We want a heavy-lift electric quadrotor for crews who take tools, spray liquid and supplies to hill farms, masts and fire lines, where a helicopter costs too much. Normal load is 90.7 kg (200 lb), 107.5 kg at most. Take-off mass with the normal load should be 249 kg, so 158.5 kg for the aircraft. It must be able to hover for 40 minutes with that load. Our cargo frames hang on four M10 bolts from below, on a rectangle 580 mm along by 525 mm across. The load is 600 x 550 x 300 mm high, with bolt posts standing 30 mm above it.

Ready to fly, it has to stand in a bay 8 m wide, 7 m long and 2.7 m high. With the arms off, the body must fit a 2.3 x 1.8 m trailer bed. Crews have hand tools and no hoist, so a battery unit may weigh 25 kg at most and must come out without taking covers off. A damaged arm must be changeable in the field. It lives outdoors, in rain and sun, from -10 to 40 °C, and sets down loaded on rough ground at 0.5 m/s. Someone standing beside it and someone far away must each be able to cut all drive power.

We expect to sell 60 a year. Build cost should stay under about €60,000, batteries included. We have the usual light-aircraft shop: machining, sheet metal, welding, woodwork, assembly and paint. Our regular suppliers do castings, forgings, mouldings, composites, extrusions, printed parts and electronics. Tell me early if any of these numbers fight each other.

## Design

**What the brief turns into**

- The mass budget is 249 kg, but a metal airframe will come out heavier. I size the drives for an estimated 273 kg, which is 2,680 N in hover.
- For control and gusts each rotor must reach 1,270 N, at 1,000 rpm. Four give 5,080 N, or 1.9 times that weight. Held level, the front pair sets the limit: 1,270 / 780 = 1.6 times its hover thrust.
- At €60,000 and 60 a year, moulded carbon parts are hard to afford: each shape needs a mould and hours of hand lay-up per copy. So your mass and cost targets fight each other.

**Lift, arms and body**

1. **Four rotors of 3.0 m.** A laden hover draws about 26 kW. Power rises as diameter falls, so 2 m rotors would need 26 x 3/2 = 39 kW and empty the same battery in 32 minutes. Six 2.4 m rotors would fit the bay with nearly the same disc area, but need half as many arms, motors and controllers again. Four cannot hold a normal hover after one stops, and this stays open. Up to 182 + 107.5 = 290 kg then comes down, so the operating instructions allow flight only over ground kept clear of people, as far out as it could fall. Question to the buyer: can your sites be kept so clear? If not, it needs more rotors or a parachute. The rear pair stands 565 mm higher, further out of the front pair's wake in forward flight.

2. **Fixed pitch, direct drive.** Rotor speed alone steers, so there are no pitch links. A geared motor would be smaller, but adds a gearbox and its upkeep at every rotor.

| | Front | Rear |
|---|---|---|
| Hover thrust | 780 N | 560 N |
| Hover torque, estimated | 86 N m | 61 N m |
| Motor, continuous | 98 N m | 72 N m |
| Torque at 1,000 rpm, estimated | 141 N m | 141 N m |
| Motor, peak | 200 N m | 150 N m |

   The front rotors carry 58% of the weight, so their motor stack is 30 mm long against 22. Two 7008 angular-contact bearings take thrust and bending. The bell carries the hub directly, so motor torque bypasses the shaft.

3. **Hinged blades.** A rigid root would pass the blades' bending into hub and arm. Each blade flaps on a 10 mm pin, from 16° below its parked position to 20° above. Blades are laminated spruce, routed, which avoids two handed sets of carbon moulds. A 260 g tungsten rod in the nose brings the centre of gravity forward to 27% of the chord.

4. **Round aluminium spars inside plastic fairings.** A carbon tube would be lighter, but dearer.
   - Front: 1,270 N on a 1.56 m lever at the socket's mouth is 1.98 kN m. On 90 x 1.2 tube (section modulus 7.33 cm³) that is 270 MPa.
   - Rear: the lever is 1.86 m, so the wall is 1.4 mm, and the stress is 278 MPa.
   - 6061 would be at its yield here, so the spars are 7075-T6.

5. **One bent cross tube per arm pair.** Separate sockets would bring each arm's bending into the frame through a joint. A continuous 100 x 2.5 mm tube lets left and right lift balance across it. In the honed socket wall the rear tube sees 2.51 kN m / 16.5 cm³ = 152 MPa. At the saddles and between them it is 126 MPa, but a hole's edge sees about three times the local stress: 126 x 3 = 378 MPa at the drain in the middle of the underside, and 126 x sin 55° x 3 = 310 MPa at the lower shear pins, both over 6061-T6's yield of 276. The wall must grow before release. Two level M8 bolts hold each arm, near the spar's neutral axis under lift.

6. **Two spines over the cargo.** The 525 mm bolt spacing puts them 480 mm apart, with threaded blocks on their outer webs. At the rear payload blocks, peak thrust on both sides gives 2.14 kN m in each spine, with no relief counted from the aircraft's own weight. On 25 x 90 x 1.5 mm tube (6.92 cm³) that is 309 MPa, hence 7075 again; fatigue and the stress at the webs' holes are still to be worked out. The bay is 684 mm clear between its posts.

**Energy that one person can lift**

7. **Four battery modules.** Together they hold 346 V x 60 Ah = 20.8 kWh. Two modules would weigh about 45 kg each. Four weigh about 22.5 kg: 20.6 kg of cells, the rest management unit, sheet metal and leads. They slide in from the flanks. Guide pins find each module before its plug engages, and two M6 screws latch it.

8. **One contactor for all drives.** Its coil current passes through an arming plug at the tail and a radio termination receiver, in series. Either one opens it. The plug can't be reached safely once the rotors turn, so two senders come with the aircraft: one for the person far away, and a hand-held one for the person beside it. The receiver is bought to obey both. The main fuse is 200 A; hover draws 26,000 / 346 = 75 A. Full thrust takes 4 x 141 x 105 / 346 = 171 A before losses, so the fuse's time curve must be checked.

9. **Leads that let an arm go.** Phases, earth and sensor leads run inside cross tube and spar to one plug at the arm's root. About 200 mm of slack lies behind each controller, so the plug can be drawn out and uncoupled.

**Sun, rain and hard ground**

10. **Formed ASA covers.** ASA stands sunlight, and forming tools are cheap at 60 a year. The cowl's outer screws lie 670 mm from the middle. Warmed by 40 °C, it outgrows the frame by 670 x 40 x 72 x 10⁻⁶ = 1.9 mm. Its 10 mm holes give the M6 screws 2 mm each way, which leaves nothing for drilling errors or a hotter cowl: they must become slots. The arm fairings are bonded only at their outer ends, for the same reason.

11. **Plain bent legs.** Tube of 32 x 2 mm in 6061 has no damper to maintain. I estimate that it springs back from 0.8 m/s laden. A harder landing bends it, and it unbolts once the side skin is off.

**How each family is made**

- Bulkheads, skins, deck and battery cases: 5052 sheet, laser-cut and folded, with the skins' round lower edge rolled. No press tools.
- Rails and posts: sawn 6063, welded into the frame. Leg beams are bonded, because welding would soften them.
- Cross tubes and legs: 6061, bent soft and then aged; sockets honed afterwards.
- Spars and spines: drawn 7075, sawn and jig-drilled.
- Saddles, hubs and grips: milled 7075. Bells and stator carriers: turned 6061, then milled.
- Motor seats: investment-cast A356, because a funnel meeting a slanted tube would waste much metal if milled. Flange and spigot are machined.
- Pods: spun 5052. Arm fairings: extruded ASA.
- Elbow covers and electrical boxes: sintered PA12. The elbows are eight different shapes, too few of each for moulds. They split at a seam to fit the printer.
- Bought: motor kits, bearings, cell blocks, controllers, contactor, plugs, sensors, fasteners and the two senders, which the model leaves out.

**Order of assembly and service**

1. Weld bulkheads and rails; press in the nuts.
2. Bond, pin and clamp saddles to cross tubes, join them with the spines, and lower this backbone in.
3. Fit leg sockets, legs, skins, floor panels and battery sockets.
4. Fit the loaded deck, then the nose.
5. Build motors and arms. Couple each arm's plug, slide the arm in and bolt it.
6. Fit hubs, grips and balanced blades.
7. Fit tail, cowl and hatch; slide in the batteries.

In the field, a battery needs one hex key. An arm needs the cowl off, so that its slack can be laid back, two bolts undone and one plug uncoupled.

**Check against the brief**

| Target | Verdict |
|---|---|
| 90.7 kg, 107.5 kg at most | To be tested; at 107.5 kg the front rotors can reach 1,270 / 825 = 1.5 times their hover thrust by calculation |
| 158.5 kg empty, 249 kg at take-off | Missed: about 182 and 273 kg, estimated |
| 40 min laden hover | To be tested; 20.8 / 26 gives 48 min to empty, so 40 min takes 83%; cold and aged cells must be worked out |
| Cargo bolts and load size | Met: 580 x 525 mm, M10; 684 x 800 mm clear and 387 mm high, for 600 x 550 x 330 mm with posts |
| Bay 8 x 7 x 2.7 m | Met: 7.0 x 6.2 x 2.4 m, with the blades parked at any angle |
| Trailer bed 2.3 x 1.8 m | Met: 2.05 x 1.63 m, with the airspeed probe |
| Battery 25 kg, no covers off | Met: about 22.5 kg |
| Arm change in the field | To be tested: cowl off, two bolts, one plug; spanner room at the inner nuts is tight |
| Rain, sun, -10 to 40 °C | To be tested |
| Landing at 0.5 m/s | To be tested, once the load with one leg touching first is worked out |
| Two ways to cut power | To be tested, with each of the two senders: the plug alone would have to be reached between the turning rear rotors. Their blades sweep out to 2.7 + 1.5 = 4.2 m from the aircraft's middle, and the person beside it uses the hand-held sender from beyond that while it stands, and leaves the ground kept clear before it lifts off |
| 60 a year | Not shown: shop hours and suppliers' capacity must be worked out, and the leg sockets' extrusion may have to be ordered for several years at once |
| €60,000 | Not costed; aluminium, formed ASA and spruce serve it, but parts and hours must be priced before release |

Weak spots, still open:

- The aluminium and spruce cost about 24 kg over the budget. Carbon spars would be the first place to buy some back, but all four weigh only about 7 kg now. With cross tubes, spines and legs it is about 18 kg, so carbon tubes can't save the whole 24 kg. Question to the buyer, to be answered before release: is 273 kg acceptable, or should the normal load drop to 249 - 182 = 67 kg?
- The open frame is soft in twist: an estimated 2° for each 100 N of thrust difference in yaw. So I have yaw control tuned on the finished airframe, not on a rigid model of it.
- The rear motors have only 6% of peak torque in hand at 1,000 rpm, and that on an estimate: the rotor's torque at 1,270 N must be measured on a stand before release. Above 150 N m, the rear motor's stack must grow.

design.py (build123d, millimetres) builds the pieces and their assembly, and ends with product, the parts list, where each made piece names the folder of its shop programs. Its other words: bodies: what moves as one, the first standing still; joins: how the copies of a body hold; joints: a tree, each at 0 in the pose drawn; holds_by: the pair that keeps a setting, or hand, or load; stops: copies that meet at the end of a range; cables: drawn only; order: each copy with the way it comes from, and how far; show: about six seconds of the product at work; bends: pressed aside as the other moves; carries: the load of its use; yearly: how many are made in a year; spec: the ratings, loads, sizes and flows of such a product; drives: what moves each axis; tools: tool points with their payload; balances: it walks, flies, swims or balances. Part 1 of 4:

FILE: design.py
"""Heavy-lift electric quadrotor. The nose points to -x; the aircraft's left side is -y."""
import functools
import itertools
import math

from build123d import *


LEFT, RIGHT = -1, 1
FRONT, REAR = -1, 1
BOTH = (-1, 1)
CORNERS = [(end, side) for end in BOTH for side in BOTH]
ARM_NAMES = dict(zip(CORNERS, ("Front left", "Front right", "Rear left", "Rear right")))
SHEET, EXTRUDED, STRONG, ALLOY = "aluminium 5052-H32", "aluminium 6063-T6", "aluminium 7075-T6", "aluminium 6061-T6"


def sin(degrees):
    return math.sin(math.radians(degrees))


def cos(degrees):
    return math.cos(math.radians(degrees))


def tan(degrees):
    return math.tan(math.radians(degrees))


# Rotors and arms, by end of the aircraft
POD_AT = {FRONT: (-1475, 2015, 1410), REAR: (1805, 1995, 1975)}
SHAFT_LEAN, SHAFT_CANT = 9.7, 4  # forward, inboard
FIRST_BLADE = {(FRONT, LEFT): 139, (FRONT, RIGHT): 150, (REAR, LEFT): 167, (REAR, RIGHT): 164}
ARM_ROOT = {FRONT: (-784, 513, 790), REAR: (837, 513, 807)}  # where the spar's axis leaves the flank
SPAR_DROP = {FRONT: 77, REAR: 93}  # the spar's axis meets the shaft's so far under the pod's centre
SPAR_D, SPAR_WALL = 90, {FRONT: 1.2, REAR: 1.4}
SOCKET_MOUTH = {FRONT: 100, REAR: 72}  # along the spar, from the flank
SOCKET_DEPTH, ROOT_BOLTS, ROOT_BOLT_HOLE = 125, (18, 107), 8.2  # from the socket's mouth
SOCKET_BORE, RING_D, RING_LAND, RING_WAIST, RING_FLANGE = 95.5, 95.44, 32, 92.2, 3
SLEEVE_D, SLEEVE_LENGTH = 11, 94.4
ARM_PLUG_D, ARM_PLUG_UP, ARM_PLUG_NOSE, ARM_SOCKET, PLUG_PLATE = 32, 23, 20, 45, 3  # M32 x 1.5
CROSS_D, CROSS_WALL, CROSS_BEND, CROSS_X = 100, 2.5, 300, 742
CABLE_PORT_Y, CABLE_PORT_D, CABLE_PORT_RISE, DRAIN_D = 165, 25, {FRONT: 20, REAR: 50}, 5
BIGHT_X, BIGHT_DEPTH = (430, 510), 125  # the slack in an arm's leads
FAIRING_NOSE, FAIRING_TAIL, FAIRING_THICK, FAIRING_EDGE, FAIRING_WALL = 115, 150, 92.3, 4, 1
FAIRING_NOSE_R, FAIRING_WEB, WEB_WALL, ARM_VENTS, ARM_VENT_D = 22, 58, 0.8, (-76, 86), 42
INCIDENCE = {FRONT: 13, REAR: 17}
MITRE = {FRONT: -32, REAR: 35}  # the fairing's ends lie along the airstream
FAIRING_SPAN = {FRONT: (145, 1520), REAR: (135, 1905)}  # along the spar, from the flank
RIB_THICK, BOND = 3, 0.2
ELBOW_WALL, ELBOW_SHOULDER, ELBOW_TUCK = 1.5, {FRONT: 0.75, REAR: 0.7}, {FRONT: 20, REAR: 0}
ELBOW_SEAM = -100  # the elbow is longer than the printer's room
LIGHT_AT, LIGHT_D, LIGHT_DROP = (108, 28), 26, 1
SEAT_REACH, SEAT_SPIGOT, SEAT_BORE, SEAT_WALL, SEAT_SCREW = 135, 50, 81.4, 3, 15  # from the shaft's axis along the spar
SEAT_FLANGE_D, SEAT_FLANGE, SEAT_CONE, SEAT_ROOM, SEAT_HEEL, SEAT_RIB = 156, 10, 25, 57, 12, (12, 6)

# Nose, cowl and tail
HALF_WIDTH, WAIST_Z, DRAFT = 513, 768, 3
NOSE_WALL, COWL_WALL, TAIL_WALL = 1.7, 2.3, 1.2
NOSE_AT, NOSE_R = (-688, 585), 285
NOSE_PIVOT, TAIL_PIVOT = (-650, 600), (900, 700)
NOSE_ROWS = [(-650, 366, 84), (-740, 367, 88), (-820, 374, 102), (-885, 394, 112), (-925, 430, 118)]  # x, z, corner radius
NOSE_ANGLES, NOSE_CORNER = (200, 185, 170, 155, 140), 120
COWL_ROWS = [(-862, 811, 116), (-800, 850, 106), (-730, 880, 92), (-650, 904, 82), (-540, 927, 80), (-400, 945, 79), (-240, 956, 77), (-80, 959, 73), (80, 955, 68),
             (240, 944, 63), (400, 925, 58), (550, 902, 52), (680, 877, 45), (790, 851, 40), (870, 829, 38), (925, 811, 37), (957, 788, 36), (974, 752, 36), (986, 700, 36)]
SEAM_GAP, TAIL_X, TAIL_Z = 1, 746, 715
FRONT_NOTCH, NOTCH_Y, NOTCH_R = (-850, -716), 452, 12  # round the arm sockets
TAIL_RAMP = ((836, TAIL_Z), (912, 799))
GROOVES, GROOVE_PITCH, GROOVE_WIDTH, GROOVE_DEPTH, GROOVE_SLOPE, GROOVE_SPAN = 13, 62.5, 30, 2.2, 10, (-876, 230)
GROOVE_VENT, CROWN_VENTS, CROWN_VENT, CROWN_HOLE = (-862, 16), (0, 100, 155), (20, 5), 12  # x, diameter; x; diameter, height
GRILLE_ROWS, GRILLE_COLUMNS, GRILLE_PITCH, GRILLE_HOLE, GRILLE_MIDDLE = 21, 28, (25, 14.5), 13, 12
NOSE_EDGE = [(-808, 360), (-808, 388), (-718, 458), (-718, 675), (-818, 730), (-850, WAIST_Z - SEAM_GAP)]  # x, z
NOSE_EDGE_R = 10
COVER_SCREW_X, COWL_SCREW_Z, SKIN_SCREW_Z = (460, 670), 806, 437
COVER_RIB, NOSE_RIB_Y, NOSE_RIB_Z = 8, 372, (520, 640)
TAIL_SCREWS = [(706, 822), (728, 822)]  # x, z

# Frame
FRAME_Y, BELLY_Z, BAY_X, END_X = 511, 380, 368, 740
SKIN_THICK, CHINE_R, SKIN_TOP, SKIN_END = 0.5, 43.5, 455, 808
SKIN_INNER, LEG_SLOT, LEG_SLOT_ANGLE, CHINE_FLAT = 400, 48, 52, 1
SKIN_LIP, LIP_SCREW_Y, LIP_SCREW_Z = 20, 498, (520, 740)
FLOOR_Z = BELLY_Z + SKIN_THICK
WEB, WEB_BEND, POST, FOOT_FLANGE = 1, 1.5, 25, 42
DECK_Z = 770
RAIL, RAIL_WALL, TOP_RAIL_LEG, TOP_RAIL_X, RAIL_GAP = 20, 1.5, 12, (-685, 744), 0.3
LOWER_RAIL_TOP = SKIN_SCREW_Z + RAIL / 2
SPINE_Y, SPINE_W, SPINE_H, SPINE_WALL, SPINE_END = 240, 25, 90, 1.5, 657
TONGUE, TONGUE_FILLET, TONGUE_BOLTS = 60, 25, [(610, 815), (644, 815)]  # length; radius under its root; x, z
SADDLE_T, CLAMP_SCREW, CLAMP_EAR, CLAMP_FOOT, CLAMP_GAP, SADDLE_LUG, CAP_RING = 21.8, 62, 72, 27.5, 1, 90, 55
CAP_HAUNCH, CAP_COUNTERBORE = 25, 14  # degrees above level, where it runs into the ring; diameter
SADDLE_RING, SADDLE_BACK, SADDLE_WEB, POCKET_R = 64, 59, 4, 6.5  # radius; the flat beside the battery
SADDLE_POCKETS = {FRONT: [[(-79, 30), (-53, 30), (-26, 52), (-26, 80), (-79, 97)]],  # from the cross tube's centre
                  REAR: [[(-43, 84), (-43, 52), (-26, 52), (-26, 71), (-11, 71), (-11, 110), (-45, 110), (-45, 140), (-79, 151), (-79, 84)]]}
SHEAR_PIN, SHEAR_PIN_HOLE, SHEAR_PIN_ANGLES = (10, 20), 10.1, (214, 235)
BEAM, BEAM_Z, BEAM_WINDOW, BEAM_WINDOWS = (60, 20), 418, 30, range(-300, 301, 50)  # the web is lightened between the sockets, where it has no shear
POST_ANGLE, POST_WALL, POST_FOOT, POST_TOP, POST_BOLT_Z, SCREW_ACCESS = 25, 1.5, 449, 835, (790, 822), 12
POST_X, POST_Z = BAY_X - WEB - POST_ANGLE / 2 - 1, (POST_FOOT + POST_TOP) / 2
HARDPOINT_X, HARDPOINT, HARDPOINT_Z, HARDPOINT_SCREWS, HARDPOINT_THREAD = 290, (20, 70), 768, (36, 60), 20
HATCH_X, HATCH_SCREW_X, HATCH_SCREW_Y, PANEL_LIP = 388, 379, (-280, -95, 95, 280), 12
SENSOR_X, SENSOR_WINDOW, SENSOR_SCREWS = 776, 30, 25
OUTLET, OUTLET_Y, OUTLET_Z = 32, (80, 120, 160, 200, 280, 320, 360, 400), (474, 514, 554, 594)
ARMING_AT, MASTER_AT, SENSOR_LEAD, LEAD_HOLE = (0, 570), (35, 610), (0, 470), 16  # y, z

# Legs
LEG_D, LEG_WALL, LEG_BEND = 32, 2, 64
LEG_X, LEG_SPREAD, LEG_FOOT = 578, 186, 96
LEG_TRACK, LEG_KNEE = 798, 461
LEG_STUB, LEG_Z = 340, 402
LEG_DRAIN, LEG_DRAIN_ANGLE = 4, 30  # inboard from straight down
SOCKET_Y, SOCKET_LENGTH, SOCKET_WALL, SOCKET_FOOT, SOCKET_SCREWS = 380, 80, 2.6, 3, (28, 36)
SOCKET_OFFSET, SOCKET_FLAT = LEG_X - LEG_SPREAD - BAY_X, LEG_D / 2 + SOCKET_WALL + 0.65

# Battery modules; their own sizes run from the middle of the width and the underside, y outward from the aircraft's centre line
PACK_X, PACK_W, PACK_H, PACK_FACE, PACK_EDGE = 566, 230, 263, 516, 10
PACK_BACK, TUB_T, HOOD_T, HOOD_LAP = 52, 0.5, 0.8, 15
PACK_RAIL, PACK_RAIL_WALL, PACK_RAIL_X = (20, 40), 1, 100
PACK_Z = LOWER_RAIL_TOP + PACK_RAIL[1]
LATCH_Z, LATCH_TAB = -17, 28
PACK_VENT = (80, 215)  # x, z on the module's back
INSERT_DEPTH, INSERT_SCREW = 16, (8, -10)  # from the rail's end and its middle
LAP_SCREW_Y, LAP_SCREW_Z, MANAGER_SCREWS = (PACK_BACK + 8.5, PACK_FACE - 8.5), 130, 45
CELL, CELL_PITCH, CELL_GRID, HOLDER = (21, 70), 24, (9, 8), 4  # 21700 cells
BRICK_Y, BRICK_H, DUCT, MANAGER_Y, MANAGER = (172, 266, 360, 454), 250, (110, 45), 108, (130, 24, 180)
PLUG_Z, PLUG_NOSE, PLUG_SCREWS, DOCK_Y, DOCK_H = 60, (56, 26), 38, 45, 82
PLUG_PINS, PLUG_REACH, SHROUD = 16, 25, (50, 20)
GUIDE_X, GUIDE_D, GUIDE_REACH, GUIDE_PLAY, GUIDE_BUSH, GUIDE_CLIP = 80, 10, 86, 0.6, (13, 22, 1.5), (8, 16, 1)  # body, flange, its thickness; DIN 6799 groove, outside, thickness

# Motor, from the pod's centre
POD_D, POD_H, POD_WALL, POD_CORNER = 270, 88, 0.8, 3
POD_FLOOR = -POD_H / 2
MOUNT_PCD, MOUNT_SCREWS, MOUNT_PILOT, WIRE_R, WIRE_HOLE = 140, 8, 120, 51.5, 13
VENT_R, VENT_D, PHASES, TERMINAL_R, TERMINAL_Z = 96, 30, (-67.5, -22.5, 22.5), 110, -20  # the phases run between the motor's screws
BORE_D, SHAFT_D, BEARING_W, UPPER_BEARING, LOWER_BEARING = 68, 40, 15, 24, -31  # 7008 bearings
TOWER_D, TOWER_TOP, COLLAR_D, CARRIER_FOOT = 76, 44, 88, -46
STATOR_D, STATOR_BORE, STATOR_TOP, COILS, MAGNETS, AIR_GAP = 242, 208, 30, 36, 42, 0.8
STATOR_YOKE, MAGNET_W = 4, 14
STACK = {FRONT: 30, REAR: 22}  # the front rotors carry 58% of the weight
YOKE_D, BELL_D, BELL_TOP, BELL_BOSS, BELL_UNDER, BELL_FOOT, SPOKES = 258, 262, 60, 100, 41, 6, 8
HUB_PILOT, HUB_PCD, HUB_SCREW_SPREAD = 50, 80, 17
BOSS_HOLE, BOSS_HOLE_R, BOSS_HOLE_SPREAD = 16, 36.5, 15  # they lighten the bell under the hub
SHAFT_HEAD, SHAFT_END, SHAFT_BORE, NUT_H = 4, -47, 34, 9  # locknut KM8, M40 x 1.5
SHAFT_SLOT = (8, 2.5)
RETAINER_PCD, RETAINER_FLANGE, ENCODER_SCREWS, ENCODER_SIZE, ENCODER_TURN, ENCODER_PLUG, THERMISTOR_PLUG = 78, 5, 76, (86, 30), 67.5, 18, -20
RETAINER_GAP, BOARD_T = 0.2, 1.6
RETAINER_FOOT = CARRIER_FOOT - RETAINER_GAP - RETAINER_FLANGE

# Hub, grips and blades; the sizes of grip and blade run from the flap pin
PIN_R, PIN_Z, PIN_D, CONING = 53, 88, 10, 2.75
FLAP, CROTCH, CROTCH_HEEL = (-16, 20), 16.5, 18.1  # from the parked blade, of which flight takes -15 to 19; the fork's floor and its lower edge
HUB_BASE, LUG_W, LUG_IN, LUG_TAIL, LUG_R = 7, 33, 35, 14, 4
TIE_R, TIE_W, TIE_T = 42, 17, 3
LUG_OUT = CROTCH * cos(CONING + FLAP[0]) + CROTCH_HEEL * sin(CONING + FLAP[0])
LUG_TOP = (CROTCH - LUG_OUT * cos(CONING + FLAP[1])) / sin(CONING + FLAP[1])
BUFFER, BUFFER_Z, BUFFER_SEAT, BUFFER_RELIEF = (10, 22), -13, 16.5, (11.2, 13)  # the relief is room to bulge
GRIP_W, GRIP_EYE, GRIP_HUMP, GRIP_TINE, GRIP_SLOT, GRIP_THROAT, GRIP_BORE = 50, 14, (40, 24), 20, 25, 45, 20
TINE_W, TINE_EYE, GRIP_TAPER = 26, 30, (17, 48)
BUSH_D, BUSH_LENGTH, BUSH_FLANGE, FORK_PLAY = 12, 17, (18, 1), 0.2
BLADE_BOLT, BLADE_START, CUFF_END, BLADE_FULL, TIP_START = 107, 82, 210, 340, 1187
ROOT_W, ROOT_T, ROOT_FLAT, ROOT_PLATE, PLATE_START, PLATE_TIP = 46, 17, 13, (32, 2), 74, 18
ROOT_BUSH, ROOT_SPIGOT, FRICTION_D = 14, (11, 5.5), 28
LAG_PIN, LAG_PIN_X, LAG_NOTCH = (6, 40), 78.5, 13  # 7 degrees each way
CHORD, THICKNESS, PITCH = (98, 76), (12, 10), (15, 10)
TRAILING_EDGE, PITCH_AXIS = 1.2, 0.3
WEIGHT, WEIGHT_START, WEIGHT_AT, WEIGHT_SINK, WEIGHT_GROOVE = (4.8, 800), 450, 0.09, 1, 5  # a share of the chord from the nose, under the mean line
TIP_ROWS = [(45, 75, 9.8, 0, 0), (90, 73, 9.2, 1, 0), (130, 69.5, 8.3, 3, 0), (168, 63.5, 7.2, 6.5, 0.5), (203, 54, 6, 12.5, 2.5), (234, 40, 4.5, 20, 6.5), (260, 20, 3, 29, 14)]  # x, chord, thickness, droop, sweep

# The deck and what stands on it
DECK_SIZE, DECK_T, DECK_LIP, DECK_SCREW = (786, 424), 1, 22, (381, 80)
DECK_TOP, DECK_RIB, DECK_RIB_X = DECK_Z + DECK_T, (15, 416), 120
ESC_AT, ESC_SIZE, ESC_SCREWS, ESC_BODY, UNIT_FOOT = (280, CABLE_PORT_Y), (170, 84, 46), (72, 30), 124, 3
FAN, FAN_X, FAN_BORE, FAN_SCREWS, ESC_SOCKET = (80, 25), -20, 76, 71.5, 48
BOX_SIZE, BOX_WALL, BOX_SCREWS, LID_SCREWS, LID_T, LID_SKIRT = (170, 224, 62), 2, [(-56, -20), (56, -20)], [(way * 79, y) for way in BOTH for y in (-20, 50)], 1.5, 8
BAR_SIZE, BAR_Z, BAR_ROW, LUG_X, FUSE_X, BOSS_D, INSERT_LENGTH = (112, 32, 2), 14, 7, 46, 24, 14, 8
BAR_AT = {"minus": (-92, BAR_Z, 1), "battery": (-52, BAR_Z, 1), "switched": (92, BAR_Z + BAR_SIZE[2], -1)}  # y, z, the side of its inner row
BARRIER_Y, JUNCTION_Y, CONTACTOR_EAR, TERMINAL_WASHER = -72, 13, 38, (12, 1.5)
LUG_PALM, LUG_BARREL, SMALL_LUG = (12, 2), (8.5, 11, 26), (11, 1, 10)  # width, thickness; diameter, from and to; width, thickness, reach
POWER_LEAD, PHASE_LEAD, SIGNAL_LEAD, SMALL_LEADS_Z, COIL_Y, SEAL_T = 7, 5.5, 3.5, 42, 30, 1.5
SAFETY_AT, COVER_SIZE, COVER_WALL, COVER_EAR = (285, -5), (128, 88, 32), 1.2, 72
TRAY_AT, TRAY_SIZE, TRAY_T, ISOLATORS, ISOLATOR_H = (0, 166), (170, 96), 2, (75, 34), 15
BOARD_SIZE, BOARD_SCREWS, STANDOFF, PLUG_ROW = (120, 80), (55, 35), 8, 33
BOARD_PLUGS = [(16 * k - 40, side * PLUG_ROW) for side in (1, -1) for k in range(6)]
FLIGHT_PLUGS = dict(zip(["front right drive", "front antenna", "airspeed", "range", "rear antenna", "rear right drive",
                         "front left drive", "front batteries", "computer", "supply", "rear batteries", "rear left drive"], BOARD_PLUGS))
SAFETY_PLUGS = dict(zip(["front converter", "backup", "rear converter", "master", "charger", "right light", "flight", "coil", "receiver", "arming", "computer", "left light"], BOARD_PLUGS))
UNITS = {"Computer": ((150, 90, 36), [(0, -168)]), "Converter": ((120, 56, 24), [(-290, 78), (290, 78)]),
         "Backup battery": ((110, 56, 36), [(-310, -5)]), "Receiver": ((64, 44, 20), [(-212, -5)])}  # size, places
UNIT_EAR, SOCKET_H = 7, 6
ANTENNA_X, RECEIVER_ANTENNA_X, ANTENNA = 150, -270, (60, 20)
SENSOR_SIZE, PROBE_LENGTH = (40, 64, 28), 320


def sided(point, side):
    return Vector(point[0], side * point[1], point[2])


def ring_of(count, radius, first=0):
    return [(radius * cos(first + 360 * k / count), radius * sin(first + 360 * k / count)) for k in range(count)]


def shaft_way(side):
    return Vector(-sin(SHAFT_LEAN), -side * cos(SHAFT_LEAN) * sin(SHAFT_CANT), cos(SHAFT_LEAN) * cos(SHAFT_CANT))


def spar_run(end, side=LEFT):
    return sided(POD_AT[end], side) - shaft_way(side) * SPAR_DROP[end] - sided(ARM_ROOT[end], side)


def spar_rise(end):
    """The angle of the spar to the pod's floor."""
    return 90 - spar_run(end).get_angle(shaft_way(LEFT))


def pod_plane(end, side):
    """At the pod's centre: z along the shaft, x outboard."""
    up, out = shaft_way(side), spar_run(end, side)
    return Plane(sided(POD_AT[end], side), out - up * out.dot(up), up)


def spar_plane(end, side):
    """At the flank: z along the spar, x upward with the thrust."""
    up, out = shaft_way(side), spar_run(end, side).normalized()
    return Plane(sided(ARM_ROOT[end], side), up - out * up.dot(out), out)


def fairing_plane(end, side, along):
    """z along the spar, x toward the trailing edge."""
    out = spar_run(end, side).normalized()
    aft = (out.cross(Vector(0, 0, 1)) * side).normalized()
    up = out.cross(aft) * -side
    return Plane(sided(ARM_ROOT[end], side) + out * along, aft * cos(INCIDENCE[end]) - up * sin(INCIDENCE[end]), out)


def rotor_plane(end, side):
    """At the pod's centre: x along the first blade."""
    up, aft = shaft_way(side), Vector(cos(SHAFT_LEAN), -side * sin(SHAFT_LEAN) * sin(SHAFT_CANT), sin(SHAFT_LEAN) * cos(SHAFT_CANT))
    return Plane(sided(POD_AT[end], side), aft * cos(FIRST_BLADE[end, side]) + up.cross(aft) * sin(FIRST_BLADE[end, side]), up)


def hand(end, side):
    """1 for a rotor that turns anticlockwise from above, -1 clockwise."""
    return end * side


# ---------------------------------------------------------------- features and standard parts

UP, DOWN = (Align.CENTER, Align.CENTER, Align.MIN), (Align.CENTER, Align.CENTER, Align.MAX)
THREAD_PITCH = {3: 0.5, 4: 0.7, 5: 0.8, 6: 1, 8: 1.25, 10: 1.5}
CLEARANCE = {3: 3.4, 4: 4.5, 5: 5.5, 6: 6.6, 8: 9}
CAP_HEAD = {3: (5.5, 2.5), 4: (7, 3), 5: (8.5, 4), 6: (10, 5), 8: (13, 6)}  # ISO 4762: head, key
BUTTON_HEAD = {4: (7.6, 2.2, 2.5), 6: (10.5, 3.3, 4), 8: (14, 4.4, 5)}  # ISO 7380: head, height, key
LOCK_NUT = {6: (10, 5.2, 7), 8: (13, 6.8, 9.2)}  # ISO 7040: flats, hexagon, height
CLINCH = {4: (5.4, 7.9, 2), 6: (8.7, 11, 4)}  # shank, body, height


def grid(x, y):
    return [(i * x, j * y) for i in BOTH for j in BOTH]


def facing(point, way, x=None):
    return Plane(origin=point, x_dir=x, z_dir=way).location


def across(points, y0, y1):
    """A side view of x, z points, drawn out from y0 to y1."""
    with BuildPart() as block:
        with BuildSketch(Plane.XZ.offset(-y0)):
            Polygon(*points, align=None)
        extrude(amount=y1 - y0, dir=(0, 1, 0))
    return block.part


def turned(profile):
    """A profile of r, z points, revolved about z."""
    with BuildPart() as piece:
        with BuildSketch(Plane.XZ):
            Polygon(*profile, align=None)
        revolve(axis=Axis.Z)
    return piece.part


def ring_profile(bore, outside, length, edge=0.4):
    r, big = bore / 2, outside / 2
    return [(r + edge, 0), (big - edge, 0), (big, edge), (big, length - edge), (big - edge, length), (r + edge, length), (r, length - edge), (r, edge)]


def tap_drill(d):
    return round(d - THREAD_PITCH[d] + 0.001, 1)


def drill_depth(d, thread):
    return thread + 3 * THREAD_PITCH[d]


def tapped(d, thread):
    """A blind tapped hole from z = 0 downward."""
    core, deep = tap_drill(d) / 2, drill_depth(d, thread)
    return turned([(0, 0), (d / 2, 0), (d / 2, -thread), (core, -thread), (core, -deep), (0, -deep - core * tan(31))])


def drilling(d, depth):
    """A blind drilled hole from z = 0 downward."""
    return turned([(0, 0), (d / 2, 0), (d / 2, -depth), (0, -depth - d / 2 * tan(31))])


def flange(start, end, out, up, leg, thick, radius):
    """A square bend and its leg. start and end lie on the inner face where the bend begins."""
    start, end, out, up = (Vector(v) for v in (start, end, out, up))
    with BuildPart() as bend:
        with BuildSketch(Plane(start, out, out.cross(up))):
            with Locations((0, radius)):
                Circle(radius + thick)
                Circle(radius, mode=Mode.SUBTRACT)
                Rectangle(radius + thick, radius + thick, align=(Align.MIN, Align.MAX), mode=Mode.INTERSECT)
            with Locations((radius, radius)):
                Rectangle(thick, leg, align=Align.MIN)
        extrude(amount=(end - start).length, dir=(end - start).normalized())
    return bend.part


def keyed(profile, key, top, depth):
    with BuildPart() as screw:
        add(turned(profile))
        with BuildSketch(Plane.XY.offset(top)):
            RegularPolygon(key / 2, 6, major_radius=False)
        extrude(amount=-depth, mode=Mode.SUBTRACT)
    return screw.part


def shank(d, length):
    return [(0, -length), (d / 2 - 0.4, -length), (d / 2, 0.4 - length), (d / 2, 0)]


def make_cap_screw(d, length):
    head, key = CAP_HEAD[d]
    return keyed(shank(d, length) + [(head / 2, 0), (head / 2, 0.9 * d), (0.45 * head, d), (0, d)], key, d, 0.55 * d)


def make_button_screw(d, length):
    head, high, key = BUTTON_HEAD[d]
    return keyed(shank(d, length) + [(head / 2, 0), (head / 2, 0.15 * high), (0.42 * head, 0.6 * high), (0.65 * key, high), (0, high)], key, high, 0.6 * high)


def make_tapping_screw():
    return turned([(0, -13), (1.75, -10), (1.75, 0), (3.3, 0), (3.3, 1.7), (2.2, 2.9), (0, 2.9)])


def make_lock_nut(d):
    flats, hexagon, high = LOCK_NUT[d]
    with BuildPart() as nut:
        with BuildSketch():
            RegularPolygon(flats / 2, 6, major_radius=False)
        extrude(amount=hexagon)
        Cylinder(0.46 * flats, high, align=UP)
        Hole(d / 2)
    return nut.part


def make_clinch_nut(d):
    neck, body, high = CLINCH[d]
    return turned([(d / 2, -0.9), (neck / 2, -0.9), (neck / 2, 0), (body / 2, 0), (body / 2, high), (d / 2, high)])


def make_ring(bore, outside, length):
    return turned([(bore / 2, 0), (outside / 2, 0), (outside / 2, length), (bore / 2, length)])


def make_spring_pin(d, length):
    """ISO 8750 coiled pin as it sits in its hole; free, it is 0.25 to 0.5 larger."""
    return turned(ring_profile(0.63 * d, d, length))


def make_insert(d, length):
    return turned([(d / 2, -length), (d / 2 + 0.5, -length), (d / 2 + 0.5, 0), (d / 2, 0)])


# ---------------------------------------------------------------- nose and cowl

@functools.cache
def skin_rows():
    return NOSE_ROWS + [(NOSE_AT[0] + NOSE_R * cos(a), NOSE_AT[1] + NOSE_R * sin(a), NOSE_CORNER) for a in NOSE_ANGLES] + COWL_ROWS


@functools.cache
def crown_line():
    return Edge.make_spline([Vector(x, 0, z) for x, z, _ in skin_rows()])


def flank_y(z):
    return HALF_WIDTH - (z - WAIST_Z) * tan(DRAFT)


def skin_section(x, z, corner, inset):
    """A section across the fuselage, from its spine to the crown at x, z. Sections fan round nose and tail."""
    line = crown_line()
    crown = Vector(x, 0, z)
    outward = line.tangent_at(line.param_at_point(crown)).cross(Vector(0, 1, 0))
    if x <= NOSE_PIVOT[0]:
        pivot = Vector(NOSE_PIVOT[0], 0, NOSE_PIVOT[1])
        ray = (crown - pivot).normalized()
        foot, half, lean = pivot + ray * 20, flank_y(NOSE_PIVOT[1] + 20), tan(DRAFT) * (1 if ray.Z > 0 else -ray.X)
    else:
        pivot = Vector(TAIL_PIVOT[0], 0, TAIL_PIVOT[1])
        level = max(NOSE_PIVOT[1] + 20, TAIL_PIVOT[1] + 5 - (TAIL_PIVOT[0] - x) / 5)
        foot = pivot + (crown - pivot).normalized() * 8 if x > TAIL_PIVOT[0] else Vector(x, 0, level)
        half, lean = flank_y(foot.Z), tan(DRAFT) * max((crown - foot).normalized().Z, 0.3)
    way = (crown - foot).normalized()
    high = (crown - foot).length - inset / way.dot(outward)
    with BuildSketch(Plane(foot, (0, 1, 0), Vector(0, 1, 0).cross(way))) as section:
        top = half - inset - lean * high
        Polygon((inset - half, 0), (half - inset, 0), (top, high), (-top, high), align=None)
        fillet(section.vertices().group_by(Axis.Y)[-1], corner - inset)
    return section.sketch.face()


@functools.cache
def skin_body(inset=0):
    with BuildPart() as body:
        loft([skin_section(*row, inset) for row in skin_rows()])
    return body.part


def crown_at(x):
    """The share of the crown's line at which it passes x."""
    return crown_line().param_at_point(max(crown_line().intersect(Plane.YZ.offset(x)).vertices(), key=lambda v: v.Z))


def crown_plane(x, y=0, depth=0):
    """So deep under the cowl's crown: x across the aircraft, z outward."""
    line, t = crown_line(), crown_at(x)
    return Plane(line.position_at(t) + Vector(0, y, 0), (0, 1, 0), line.tangent_at(t).cross(Vector(0, 1, 0))).offset(-depth)


def groove_lines():
    return [(k - (GROOVES - 1) / 2) * GROOVE_PITCH for k in range(GROOVES)]


@functools.cache
def groove(inset=0):
    """One of the stiffening grooves along the cowl, running out at its ends."""
    line = crown_line()
    ends = [crown_at(x) for x in GROOVE_SPAN]
    sections = []
    for share in (0, 0.008, 0.018, 0.03, 0.05, 0.08, 0.12, 0.18, 0.26, 0.36, 0.48, 0.6, 0.72, 0.82, 0.89, 0.93, 0.96, 0.98, 1):
        t = ends[0] + (ends[1] - ends[0]) * share
        lift = (GROOVE_DEPTH + 1) * max(1 - share / 0.03, (share - 0.93) / 0.07, 0) ** 2
        with BuildSketch(Plane(line.position_at(t), (0, 1, 0), line.tangent_at(t))) as section:
            floor = GROOVE_WIDTH / 2 - GROOVE_DEPTH / tan(GROOVE_SLOPE) + inset * tan(GROOVE_SLOPE / 2)
            low, high = lift - GROOVE_DEPTH - inset, GROOVE_DEPTH + 2 + inset
            rim = floor + high / tan(GROOVE_SLOPE)
            Polygon((-floor, low), (floor, low), (rim, low + high), (-rim, low + high), align=None)
        sections.append(section.sketch.face())
    with BuildPart() as tool:
        loft(sections)
    return tool.part


def grooved(inset):
    with BuildPart() as body:
        add(skin_body(inset))
        with Locations(*[(0, y, 0) for y in groove_lines()]):
            add(groove(inset), mode=Mode.SUBTRACT)
    return body.part


def cowl_screw_plane(x, side):
    """On the cowl's flank, z outward."""
    return Plane((x, side * flank_y(COWL_SCREW_Z), COWL_SCREW_Z), (1, 0, 0), (0, side * cos(DRAFT), sin(DRAFT)))


def cowl_vents():
    """Plane and diameter: an open hole at the front end of each groove, and the breathers' holes in the crown."""
    return [(crown_plane(GROOVE_VENT[0], y), GROOVE_VENT[1]) for y in groove_lines()] + [(crown_plane(x), CROWN_HOLE) for x in CROWN_VENTS]


def make_cowl():
    with BuildPart() as cowl:
        add(grooved(0))
        add(across([(-1000, WAIST_Z), (TAIL_X - SEAM_GAP, WAIST_Z), (TAIL_X - SEAM_GAP, 1000), (-1000, 1000)], -600, 600), mode=Mode.INTERSECT)
        add(grooved(COWL_WALL), mode=Mode.SUBTRACT)
        with BuildSketch(Plane.XY.offset(TAIL_Z)):
            with Locations(*[(sum(FRONT_NOTCH) / 2, side * (NOTCH_Y + 60)) for side in BOTH]):
                RectangleRounded(FRONT_NOTCH[1] - FRONT_NOTCH[0], 120, NOTCH_R)
        extrude(amount=250, mode=Mode.SUBTRACT)
        with Locations(*[cowl_screw_plane(end * x, side) for end, side in CORNERS for x in COVER_SCREW_X]):
            Cylinder(5, 12, mode=Mode.SUBTRACT)  # wide, for the plastic to grow in the sun
        for plane, d in cowl_vents():
            with Locations(plane):
                Cylinder(d / 2, 14, mode=Mode.SUBTRACT)
    return cowl.part


def make_breather(wall, rim=0):
    """A rainproof cap that snaps into a wall whose outer face is z = 0; in a groove, its head stands higher by the rim."""
    r, (d, high), barb = CROWN_HOLE / 2, CROWN_VENT, -wall - 0.1
    return turned([(0, barb - 3), (r - 0.5, barb - 3), (r + 0.6, barb), (r, barb), (r, rim), (d / 2, rim), (d / 2, high - 1), (d / 2 - 2, high + 1), (0, high + 1.5)])


def tail_corner():
    """What stays of the flank behind a rear socket: x, z."""
    (x0, z0), (x1, z1) = TAIL_RAMP
    return [(2 * x0 - x1, 2 * z0 - z1), (x1, z1), (x1, 1000), (1100, 1000), (1100, 2 * z0 - z1)]


def make_tail():
    """The lip that ends the top. A piece of its own, so that it slides in under the rear sockets"""
    with BuildPart() as notches:
        with BuildSketch(Plane.XY.offset(TAIL_Z - 10)):
            with Locations(*[(TAIL_RAMP[1][0] - 120, side * (NOTCH_Y + 60)) for side in BOTH]):
                RectangleRounded(240, 120, NOTCH_R)
        extrude(amount=250)
        with BuildSketch(Plane.XZ) as ramp:
            Polygon(*tail_corner(), align=None)
            fillet(ramp.vertices().sort_by_distance((*TAIL_RAMP[1], 0))[0], NOTCH_R)
        extrude(amount=600, both=True, mode=Mode.SUBTRACT)
    with BuildPart() as tail:
        add(skin_body(0))
        add(across([(TAIL_X, TAIL_Z), (1000, TAIL_Z), (1000, 1000), (TAIL_X, 1000)], -600, 600), mode=Mode.INTERSECT)
        add(skin_body(TAIL_WALL), mode=Mode.SUBTRACT)
        add(notches.part, mode=Mode.SUBTRACT)
    return tail.part


def grille_holes():
    """Each hole's place on the nose and its outward way, in staggered rows."""
    holes = []
    for row in range(GRILLE_ROWS):
        angle = 180 + math.degrees((row - GRILLE_MIDDLE) * GRILLE_PITCH[1] / NOSE_R)
        way, count = Vector(cos(angle), 0, sin(angle)), GRILLE_COLUMNS - 1 + row % 2
        holes += [(Vector(NOSE_AT[0], (k - (count - 1) / 2) * GRILLE_PITCH[0], NOSE_AT[1]) + way * NOSE_R, way) for k in range(count)]
    return holes


def nose_outline():
    with BuildPart() as block:
        with BuildSketch(Plane.XZ) as side:
            Polygon(*NOSE_EDGE, (-1000, NOSE_EDGE[-1][1]), (-1000, NOSE_EDGE[0][1]), align=None)
            fillet([side.vertices().sort_by_distance((*corner, 0))[0] for corner in NOSE_EDGE[1:-1]], NOSE_EDGE_R)
        extrude(amount=600, both=True)
    return block.part


def make_nose():
    with BuildPart() as nose:
        add(skin_body(0))
        add(nose_outline(), mode=Mode.INTERSECT)
        add(skin_body(NOSE_WALL), mode=Mode.SUBTRACT)
        with Locations(*[Plane(at, (0, 1, 0), way) for at, way in grille_holes()]):
            Cylinder(GRILLE_HOLE / 2, 10, mode=Mode.SUBTRACT)
    return nose.part


def make_nose_rib():
    """Cemented inside the nose and screwed to the front bulkhead"""
    low, high = NOSE_RIB_Z[0] - 14, NOSE_RIB_Z[1] + 14
    with BuildPart() as rib:
        with BuildSketch() as side:
            with Locations(NOSE_AT):
                Circle(NOSE_R - NOSE_WALL - BOND)
            with Locations((-END_X, low)):
                Rectangle(300, high - low, align=(Align.MAX, Align.MIN), mode=Mode.INTERSECT)
            with Locations((-END_X - 118, (low + high) / 2)):
                RectangleRounded(180, high - low - 28, 25, mode=Mode.SUBTRACT)
        extrude(amount=COVER_RIB)
        with Locations(*[Plane((-END_X, z, COVER_RIB / 2), z_dir=(1, 0, 0)) for z in NOSE_RIB_Z]):
            Hole(1.4, 18)
    return rib.part


def make_tail_rib():
    """Cemented under the tail and screwed to a rear saddle"""
    roof = lambda x: max(at.Z for at, _ in skin_body(TAIL_WALL).find_intersection_points(Axis((x, SPINE_Y, 0), (0, 0, 1))))
    under = [(x, roof(x) - BOND) for x in range(760, 881, 20)]
    (x0, z), (x1, _) = TAIL_SCREWS
    with BuildPart() as rib:
        with BuildSketch():
            with BuildLine():
                arc = Spline(*under)
                Polyline(arc @ 1, (under[-1][0], z - 12), (x0 - 10, z - 12), (x0 - 10, z + 12), (x1 + 10, z + 12), arc @ 0)
            make_face()
            with Locations(*TAIL_SCREWS):
                Circle(3, mode=Mode.SUBTRACT)
        extrude(amount=COVER_RIB)
    return rib.part


# ---------------------------------------------------------------- frame

def cross_z(end):
    return cross_points(end)[1].Z


def top_rail_plane(side):
    """In the middle of the rail's back, which lies along the cowl's flank; z outward."""
    return cowl_screw_plane(sum(TOP_RAIL_X) / 2, side).offset(-COWL_WALL - RAIL_GAP)


def rail_horn():
    """Where the tab that carries the leaning top rail leaves a bulkhead's web: y, z from outside in."""
    plane = top_rail_plane(RIGHT)
    corner = plane.origin + Vector(0, sin(DRAFT), -cos(DRAFT)) * (RAIL / 2 + WEB + WEB_BEND)
    return [(p.Y, p.Z) for p in (corner - plane.z_dir * inward for inward in (1.5, 36))]


def bulkhead(right_top, post_top, windows, holes, way, deck_flange=False):
    """The web lies in XY with x across the aircraft and y up; its flanges point along way * z. right_top runs in from the post."""
    flat, foot, rail_y = FRAME_Y - WEB - WEB_BEND, FLOOR_Z + WEB + WEB_BEND, FRAME_Y - RAIL
    right = [(SOCKET_Y + 58, foot), (SOCKET_Y + 58, foot + 3), (SOCKET_Y + 72, foot + 3), (rail_y, SKIN_SCREW_Z - RAIL / 2), (rail_y, LOWER_RAIL_TOP), (flat, LOWER_RAIL_TOP), (flat, post_top), *right_top]
    inner, up = WEB if way > 0 else 0, (0, 0, way)
    with BuildPart() as sheet:
        with BuildSketch():
            Polygon(*right, *[(-x, y) for x, y in right[::-1]], align=None)
            for x, y, wide, high in windows:
                with Locations((x, y)):
                    RectangleRounded(wide, high, min(wide, high) / 4, mode=Mode.SUBTRACT)
            for x, y, d in holes + [(side * SOCKET_Y + dy, LEG_Z + dz, CLEARANCE[6]) for side in BOTH for dy, dz in socket_screws()]:
                with Locations((x, y)):
                    Circle(d / 2, mode=Mode.SUBTRACT)
        extrude(amount=WEB)
        for side in BOTH:
            add(flange((side * flat, LOWER_RAIL_TOP, inner), (side * flat, post_top, inner), (side, 0, 0), up, POST - WEB - WEB_BEND, WEB, WEB_BEND))
            if right_top:
                add(flange(*[(side * y, z, inner) for y, z in rail_horn()], (-side * sin(DRAFT), cos(DRAFT), 0), up, POST - WEB - WEB_BEND, WEB, WEB_BEND))
        add(flange((-right[0][0], foot, inner), (right[0][0], foot, inner), (0, -1, 0), up, (FOOT_FLANGE if deck_flange else POST) - WEB - WEB_BEND, WEB, WEB_BEND))
        if deck_flange:
            x, y = right_top[-1]
            add(flange((-x, y, inner), (x, y, inner), (0, 1, 0), up, POST - WEB - WEB_BEND, WEB, WEB_BEND))
            with Locations(*[Plane((y, FLOOR_Z, HATCH_SCREW_X - BAY_X + WEB), z_dir=(0, 1, 0)) for y in HATCH_SCREW_Y],
                           *[Plane((side * DECK_SCREW[1], DECK_Z, DECK_SCREW[0] - BAY_X + WEB), z_dir=(0, 1, 0)) for side in BOTH]):
                Cylinder(CLINCH[4][0] / 2, 4, mode=Mode.SUBTRACT)
    return sheet.part


def post_head():
    flat = FRAME_Y - WEB - WEB_BEND
    return [(flat - 1.5, WAIST_Z - 2), *rail_horn()]


def beam_windows():
    return [(y, BEAM_Z, BEAM_WINDOW) for y in BEAM_WINDOWS]


def make_middle_bulkhead():
    """Parts the cargo bay from a battery tunnel"""
    inner, edge = rail_horn()[1][0], DECK_Z - WEB - WEB_BEND
    top = post_head() + [(inner, edge - 3), (inner - 4, edge - 3), (inner - 4, edge)]
    holes = [(side * LIP_SCREW_Y, z, CLINCH[4][0]) for side in BOTH for z in LIP_SCREW_Z] + beam_windows()
    return bulkhead(top, WAIST_Z - 2, [(0, 598, 450, 280), (-377, 598, 186, 280), (377, 598, 186, 280)], holes, 1, deck_flange=True)


def end_holes(end):
    return [(side * SPINE_Y, cross_z(end) - SADDLE_LUG, CLEARANCE[6]) for side in BOTH]


def make_front_bulkhead():
    """Open, for the air from the grille"""
    top = round(cross_z(FRONT) - CLAMP_EAR - 4)
    holes = end_holes(FRONT) + [(side * NOSE_RIB_Y, z, 4) for side in BOTH for z in NOSE_RIB_Z] + [(0, NOSE_AT[1], 10.2), (*SENSOR_LEAD, LEAD_HOLE)] + beam_windows()
    return bulkhead([], top, [(side * y, 560, wide, 190) for side in BOTH for y, wide in ((125, 190), (305, 90), (440, 70))], holes, -1)


def make_rear_bulkhead():
    """Closes the back; the cooling air leaves above it and through its outlets"""
    top = round(cross_z(REAR) - CLAMP_EAR - 4)
    inner = rail_horn()[1][0]
    outlets = [(side * y, z, OUTLET, OUTLET) for side in BOTH for y in OUTLET_Y for z in OUTLET_Z]
    holes = end_holes(REAR) + [(*ARMING_AT, 22.2), (*MASTER_AT, 22.2), (*SENSOR_LEAD, LEAD_HOLE)] + beam_windows()
    return bulkhead(post_head() + [(inner, DECK_Z - 30), (inner - 110, top)], WAIST_Z - 2, outlets, holes, -1)


def channel(size, length, holes):
    """A channel along x with its back on z = 0, and holes for pressed nuts."""
    with BuildPart() as rail:
        with BuildSketch(Plane.YZ):
            Rectangle(*size, align=(Align.CENTER, Align.MIN))
            with Locations((0, RAIL_WALL)):
                Rectangle(size[0] - 2 * RAIL_WALL, size[1], align=(Align.CENTER, Align.MIN), mode=Mode.SUBTRACT)
        extrude(amount=length / 2, both=True)
        with Locations(*holes):
            Hole(CLINCH[6][0] / 2)
    return rail.part


def angle_bar(size, length):
    """An equal angle along z."""
    with BuildPart() as bar:
        with BuildSketch():
            Rectangle(size, POST_WALL, align=Align.MIN)
            Rectangle(POST_WALL, size, align=Align.MIN)
        extrude(amount=length / 2, both=True)
    return bar.part


def cover_screws(middle=0):
    return [end * x - middle for end in BOTH for x in COVER_SCREW_X]


def make_top_rail():
    return channel((RAIL, TOP_RAIL_LEG), TOP_RAIL_X[1] - TOP_RAIL_X[0], [(x, 0) for x in cover_screws(sum(TOP_RAIL_X) / 2)])


def make_lower_rail():
    return channel((RAIL, RAIL), 2 * END_X, [(x, 0) for x in cover_screws()])


def beam_holes():
    return [(side * SOCKET_Y + along, LEG_Z - BEAM_Z + up) for side in BOTH for along, up in socket_screws()]


def make_leg_beam():
    """Carries the legs' bending from socket to socket. It is bonded to its bulkhead, as a weld would soften it"""
    with BuildPart() as beam:
        add(channel(BEAM, 2 * SOCKET_Y + SOCKET_LENGTH, beam_holes()))
        with Locations(*[(x, 0) for x in BEAM_WINDOWS]):
            Hole(BEAM_WINDOW / 2)
    return beam.part


def box_tube(wide, high, wall, length):
    with BuildPart() as tube:
        with BuildSketch(Plane.YZ):
            Rectangle(wide, high)
            Rectangle(wide - 2 * wall, high - 2 * wall, mode=Mode.SUBTRACT)
        extrude(amount=length / 2, both=True)
    return tube.part


def rail_screw_planes():
    """On the rail's inner wall, z outward."""
    return [Plane((way * (FRAME_Y - INSERT_SCREW[0]), PACK_RAIL[0] / 2, INSERT_SCREW[1]), z_dir=(0, 1, 0)) for way in BOTH]


def make_battery_rail():
    with BuildPart() as rail:
        add(box_tube(*PACK_RAIL, PACK_RAIL_WALL, 2 * FRAME_Y))
        with Locations(*rail_screw_planes()):
            Hole(CLEARANCE[4] / 2, PACK_RAIL[0] / 2)
    return rail.part


def make_tube_insert():
    """Bonded and screwed in a rail's end; takes a latch screw"""
    with BuildPart() as insert:
        with BuildSketch():
            RectangleRounded(*[size - 2 * (PACK_RAIL_WALL + BOND) for size in PACK_RAIL], 2)
        extrude(amount=-INSERT_DEPTH)
        chamfer(insert.edges().group_by(Axis.Z)[0], 0.8)
        with Locations((0, PACK_RAIL[1] / 2 + LATCH_Z)):
            Cylinder(PACK_RAIL[0] / 2, PACK_FACE - HOOD_T - FRAME_Y, align=UP)
            Hole(3)
        with Locations(Plane((0, INSERT_SCREW[1], -INSERT_SCREW[0]), z_dir=(1, 0, 0))):
            Hole(2)
    return insert.part


def spine_holes():
    """Web, x, z from the spine's middle, diameter. The screws of posts and hardpoints pass the inner web whole and bear on the outer one."""
    middle, screws = DECK_Z + SPINE_H / 2, [(POST_X, z) for z in POST_BOLT_Z] + [(HARDPOINT_X, HARDPOINT_Z + z) for z in HARDPOINT_SCREWS]
    return ([(web, end * x, z - middle, 8.2) for end, web in CORNERS for x, z in TONGUE_BOLTS]
            + [(web, end * x, z - middle, CLEARANCE[6] if web > 0 else SCREW_ACCESS) for end, web in CORNERS for x, z in screws])


def make_spine():
    """Seamless drawn tube. Carries the rotors' lift from the cross tubes to batteries and payload; its flanges have no holes"""
    with BuildPart() as spine:
        add(box_tube(SPINE_W, SPINE_H, SPINE_WALL, 2 * SPINE_END))
        for web, x, z, d in spine_holes():
            with Locations(Plane((x, web * SPINE_W / 2, z), z_dir=(0, web, 0))):
                Hole(d / 2, SPINE_W / 2)
    return spine.part


def post_holes():
    return [(POST_ANGLE / 2 + 1, 0, way * (z - POST_Z)) for way in BOTH for z in POST_BOLT_Z]


def make_middle_post():
    """Hangs a bulkhead from a spine in flight, and stands the spine on a leg beam after landing; drilled for either hand"""
    with BuildPart() as post:
        add(angle_bar(POST_ANGLE, POST_TOP - POST_FOOT))
        with Locations(*[Plane(spot, z_dir=(0, 1, 0)) for spot in post_holes()]):
            Hole(CLEARANCE[6] / 2)
    return post.part


def end_post_length(end):
    return round(cross_z(end) - SADDLE_LUG - 10 - POST_FOOT)


def make_end_post(end):
    """Stiffens an end bulkhead between saddle and leg beam"""
    return angle_bar(POST_ANGLE, end_post_length(end))


def make_hardpoint():
    """Screwed to a spine's web; takes an M10 payload bolt from below"""
    wide, high = HARDPOINT
    with BuildPart() as block:
        Box(wide, wide, high, align=UP)
        with Locations(Plane.XY.reverse()):
            add(tapped(10, HARDPOINT_THREAD), mode=Mode.SUBTRACT)
        with Locations(*[Plane((0, 0, z), z_dir=(0, 1, 0)) for z in HARDPOINT_SCREWS]):
            Hole(3)
    return block.part


def saddle_xy(end, x, z):
    """A place on the aircraft in a saddle's coordinates: from the cross tube's centre, x outward."""
    return (x - CROSS_X, z - cross_z(end))


def shear_pin_planes(radius):
    """In a saddle's coordinates, z outward."""
    return [Plane((radius * cos(a), radius * sin(a), 0), (0, 0, 1), (cos(a), sin(a), 0)) for a in SHEAR_PIN_ANGLES]

def make_saddle(end):
    """Plugs into a spine and cradles a cross tube. Adhesive and two shear pins take the arm's torque"""
    tip, low = saddle_xy(end, SPINE_END - TONGUE, DECK_Z + SPINE_WALL + 0.1)
    neck, high = saddle_xy(end, SPINE_END, DECK_Z + SPINE_H - SPINE_WALL - 0.1)
    split_x, web_x, top = -CLAMP_GAP / 2, END_X - WEB - CROSS_X, high - 22
    with BuildPart() as saddle:
        with BuildSketch() as side:
            Circle(SADDLE_RING)
            with Locations((-SADDLE_BACK, 0)):
                Rectangle(SADDLE_BACK + split_x, 300, align=(Align.MIN, Align.CENTER), mode=Mode.INTERSECT)
            Polygon((tip, low), (-SADDLE_BACK, low), (-SADDLE_BACK, 0), (-24, -CLAMP_EAR + 22), (-24, -SADDLE_LUG - 9), (web_x, -SADDLE_LUG - 9), (web_x, -CLAMP_EAR - 2), (split_x, -CLAMP_EAR + 1),
                    (split_x, top), (neck + 16, high), (tip, high), align=None)
            fillet(side.vertices().filter_by(lambda v: abs(v.X + 24) < 0.01 and v.Y > -SADDLE_LUG), 6)
            fillet(side.vertices().sort_by_distance((-SADDLE_BACK, low, 0))[0], TONGUE_FILLET)
            fillet(side.vertices().sort_by_distance((web_x, -CLAMP_EAR - 2, 0))[0], 6)
            chamfer(side.vertices().group_by(Axis.X)[0], 1.5)
            Circle(CROSS_D / 2 + 0.05, mode=Mode.SUBTRACT)
            for y in (low + 19, high - 19):
                with Locations((tip + TONGUE / 2 + 2, y)):
                    RectangleRounded(TONGUE - 10, 24, 7, mode=Mode.SUBTRACT)
            with Locations((tip + TONGUE / 2, (low + high) / 2)):
                Circle(7, mode=Mode.SUBTRACT)
            with Locations(*[saddle_xy(end, *bolt) for bolt in TONGUE_BOLTS]):
                Circle(4.1, mode=Mode.SUBTRACT)
            if end == REAR:
                with Locations(*[saddle_xy(end, *screw) for screw in TAIL_SCREWS]):
                    Circle(2.5, mode=Mode.SUBTRACT)
        extrude(amount=SADDLE_T / 2, both=True)
        for way, corners in itertools.product(BOTH, SADDLE_POCKETS[end]):
            with BuildSketch(Plane.XY.offset(way * SADDLE_WEB / 2)) as pocket:
                Polygon(*corners, align=None)
                fillet(pocket.vertices(), POCKET_R)
            extrude(amount=SADDLE_T, dir=(0, 0, way), mode=Mode.SUBTRACT)
        with Locations(*[Plane((split_x, way * CLAMP_SCREW, 0), z_dir=(1, 0, 0)) for way in BOTH]):
            add(tapped(8, 15), mode=Mode.SUBTRACT)
        with Locations(Plane((web_x, -SADDLE_LUG, 0), z_dir=(1, 0, 0))):
            add(tapped(6, 13), mode=Mode.SUBTRACT)
        with Locations(*shear_pin_planes(SADDLE_RING)):
            Hole(SHEAR_PIN[0] / 2, SHEAR_PIN[1])
    return saddle.part


def make_shear_pin():
    """ISO 8746 grooved pin; its head bears on z = 0."""
    r, long = SHEAR_PIN[0] / 2, SHEAR_PIN[1]
    return turned([(0, -long), (r - 0.6, -long), (r, 1.5 - long), (r, 0), (8, 0), (8, 1.2), (6, 3.8), (3, 5.3), (0, 5.5)])


def make_saddle_cap():
    """Bedded on the tube in the same adhesive as the saddle. Its upper ear is screwed solid to the saddle and bears the arm's torque;
    the lower one is drawn up across the slit before the adhesive sets"""
    with BuildPart() as cap:
        with BuildSketch() as side:
            Circle(CAP_RING)
            Rectangle(2 * CLAMP_FOOT, 2 * CLAMP_EAR - 2)
            with Locations((CLAMP_GAP / 2, 0)):
                Rectangle(80, 300, align=(Align.MAX, Align.CENTER), mode=Mode.SUBTRACT)
            Polygon((-CLAMP_GAP / 2, 0), (CAP_RING * cos(CAP_HAUNCH), CAP_RING * sin(CAP_HAUNCH)), (CLAMP_FOOT, CLAMP_EAR - 1), (-CLAMP_GAP / 2, CLAMP_EAR - 1), align=None)
            fillet(side.vertices().filter_by(lambda v: abs(v.X - CLAMP_FOOT) < 0.01 and abs(v.Y) < CLAMP_SCREW), 6.5)
            Circle(CROSS_D / 2, mode=Mode.SUBTRACT)
        extrude(amount=SADDLE_T / 2, both=True)
        with Locations(*[Plane((0, way * CLAMP_SCREW, 0), z_dir=(1, 0, 0)) for way in BOTH]):
            Hole(CLEARANCE[8] / 2)
        with Locations(Plane((CLAMP_FOOT, CLAMP_SCREW, 0), z_dir=(1, 0, 0))):
            Cylinder(CAP_COUNTERBORE / 2, CAP_RING, align=UP, mode=Mode.SUBTRACT)
    return cap.part


def socket_screws():
    """Along the leg's stub and above it: the cross bolt first."""
    return [(0, 0)] + [(way * SOCKET_SCREWS[0], SOCKET_SCREWS[1]) for way in BOTH]


def leg_socket_section():
    outer = LEG_D / 2 + 0.15 + SOCKET_WALL
    with BuildSketch() as section:
        Circle(outer)
        Rectangle(2 * SOCKET_FLAT, 12)
        with Locations((-SOCKET_OFFSET, -16)):
            Rectangle(SOCKET_FOOT, 16 + SOCKET_SCREWS[1] + 9, align=Align.MIN)
            Rectangle(SOCKET_OFFSET - 10, 32, align=Align.MIN)
        Circle(LEG_D / 2 + 0.15, mode=Mode.SUBTRACT)
    return section.sketch


def make_leg_socket():
    """A length of extrusion on the bulkhead's web"""
    with BuildPart() as socket:
        extrude(leg_socket_section(), amount=SOCKET_LENGTH / 2, both=True)
        with Locations(*[Plane((0, up, along), z_dir=(1, 0, 0)) for along, up in socket_screws()]):
            Hole(CLEARANCE[6] / 2)
    return socket.part


def make_side_skin(side):
    """The flank's plain wall and the rounded rail under the battery bays; it unscrews to change a leg. The chine is rolled in two passes that meet where the leg slots end."""
    centre = (FRAME_Y - CHINE_R - CHINE_FLAT / 2 * cos(LEG_SLOT_ANGLE), FLOOR_Z + CHINE_R + CHINE_FLAT / 2 * sin(LEG_SLOT_ANGLE))
    nose = [(x + 2, z - 1) for x, z in NOSE_EDGE[1:3]]
    slope = (nose[1][0] - nose[0][0]) / (nose[1][1] - nose[0][1])
    top, lip_x = WAIST_Z - 1, BAY_X - WEB - 0.1 - SKIN_THICK - 1
    wall_x, lip_z = lip_x - 1, (SKIN_TOP + 6, top - 4)
    outline = [(nose[0][0], 370), (SKIN_END, 370), (SKIN_END, SKIN_TOP), (wall_x, SKIN_TOP), (wall_x, top), (-wall_x, top), (-wall_x, SKIN_TOP), (nose[0][0] + slope * (SKIN_TOP - nose[0][1]), SKIN_TOP), nose[0]]
    with BuildPart() as skin:
        with BuildSketch(Plane.YZ):
            with BuildLine():
                foot = Line((SKIN_INNER, FLOOR_Z), (FRAME_Y - CHINE_R - CHINE_FLAT * cos(LEG_SLOT_ANGLE), FLOOR_Z))
                lower = JernArc(foot @ 1, foot % 1, CHINE_R, LEG_SLOT_ANGLE)
                flat = Line(lower @ 1, lower @ 1 + (lower % 1) * CHINE_FLAT)
                upper = JernArc(flat @ 1, flat % 1, CHINE_R, 90 - LEG_SLOT_ANGLE)
                Line(upper @ 1, (FRAME_Y, top))
                offset(amount=SKIN_THICK, side=Side.RIGHT)
            make_face()
        extrude(amount=SKIN_END, both=True)
        add(across(outline, 0, 600), mode=Mode.INTERSECT)
        for x in [end * LEG_X + way * (LEG_SPREAD - 3) for end in BOTH for way in BOTH]:
            with BuildSketch(Plane.YZ.offset(x)):
                Polygon(centre, (SKIN_INNER - 5, centre[1]), (SKIN_INNER - 5, 340), (centre[0] + 80 * sin(LEG_SLOT_ANGLE), 340), (centre[0] + 80 * sin(LEG_SLOT_ANGLE), centre[1] - 80 * cos(LEG_SLOT_ANGLE)), align=None)
            extrude(amount=LEG_SLOT / 2, both=True, mode=Mode.SUBTRACT)
        with Locations((0, FRAME_Y, lip_z[0])):
            Box(2 * lip_x, SKIN_THICK, lip_z[1] - lip_z[0], align=(Align.CENTER, Align.MIN, Align.MIN))
        for end in BOTH:
            add(flange(*[(end * lip_x, FRAME_Y, z) for z in lip_z], (end, 0, 0), (0, -1, 0), SKIN_LIP, SKIN_THICK, 1))
        with Locations(*[Plane((x, FRAME_Y, SKIN_SCREW_Z), z_dir=(0, 1, 0)) for x in cover_screws()]):
            Cylinder(3.5, 4, mode=Mode.SUBTRACT)
        with Locations(*[Plane((0, LIP_SCREW_Y, z), z_dir=(1, 0, 0)) for z in LIP_SCREW_Z]):
            Cylinder(2.5, 2 * BAY_X, mode=Mode.SUBTRACT)
        if side == LEFT:
            mirror(about=Plane.XZ, mode=Mode.REPLACE)
    return skin.part


def lipped_panel(span, lips, holes):
    """A belly panel from x to x, stiffened by an upturned lip along each side."""
    half = SKIN_INNER - 1
    flat = half - SKIN_THICK - 1
    with BuildPart() as panel:
        with BuildSketch():
            with Locations((sum(span) / 2, 0)):
                Rectangle(span[1] - span[0], 2 * (flat - 1))
            with Locations((sum(lips) / 2, 0)):
                Rectangle(lips[1] - lips[0], 2 * flat)
            for x, y, d in holes:
                with Locations((x, y)):
                    Circle(d / 2, mode=Mode.SUBTRACT)
        extrude(amount=SKIN_THICK)
        for side in BOTH:
            add(flange((lips[0], side * flat, SKIN_THICK), (lips[1], side * flat, SKIN_THICK), (0, side, 0), (0, 0, 1), PANEL_LIP, SKIN_THICK, 1))
    return panel.part


def make_floor_panel():
    """Under a battery tunnel, with a window for a downward sensor"""
    holes = [(SENSOR_X, 0, SENSOR_WINDOW), (PACK_X, 0, 8)] + [(SENSOR_X, side * SENSOR_SCREWS, CLEARANCE[4]) for side in BOTH]
    return lipped_panel((HATCH_X + 1, SKIN_END - 2), (BAY_X + 52, END_X - 30), holes)


def make_hatch():
    """Closes the cargo bay"""
    return lipped_panel((-HATCH_X, HATCH_X), (26 - BAY_X, BAY_X - 26), [(end * HATCH_SCREW_X, y, CLEARANCE[4]) for end in BOTH for y in HATCH_SCREW_Y])


# ---------------------------------------------------------------- battery modules

def plug_cutout(guide):
    with BuildSketch() as cutout:
        RectangleRounded(PLUG_NOSE[0] + 0.6, PLUG_NOSE[1] + 0.6, 4)
        with Locations((-PLUG_SCREWS, 0), (PLUG_SCREWS, 0)):
            Circle(CLEARANCE[4] / 2)
        with Locations((-GUIDE_X, 0), (GUIDE_X, 0)):
            Circle(guide / 2 + 0.1)
    return cutout.sketch


def lap_screw_planes():
    return [Plane((way * PACK_W / 2, y, LAP_SCREW_Z), z_dir=(way, 0, 0)) for way in BOTH for y in LAP_SCREW_Y]


def pack_vent_plane():
    return Plane((PACK_VENT[0], PACK_BACK, PACK_VENT[1]), (1, 0, 0), (0, -1, 0))
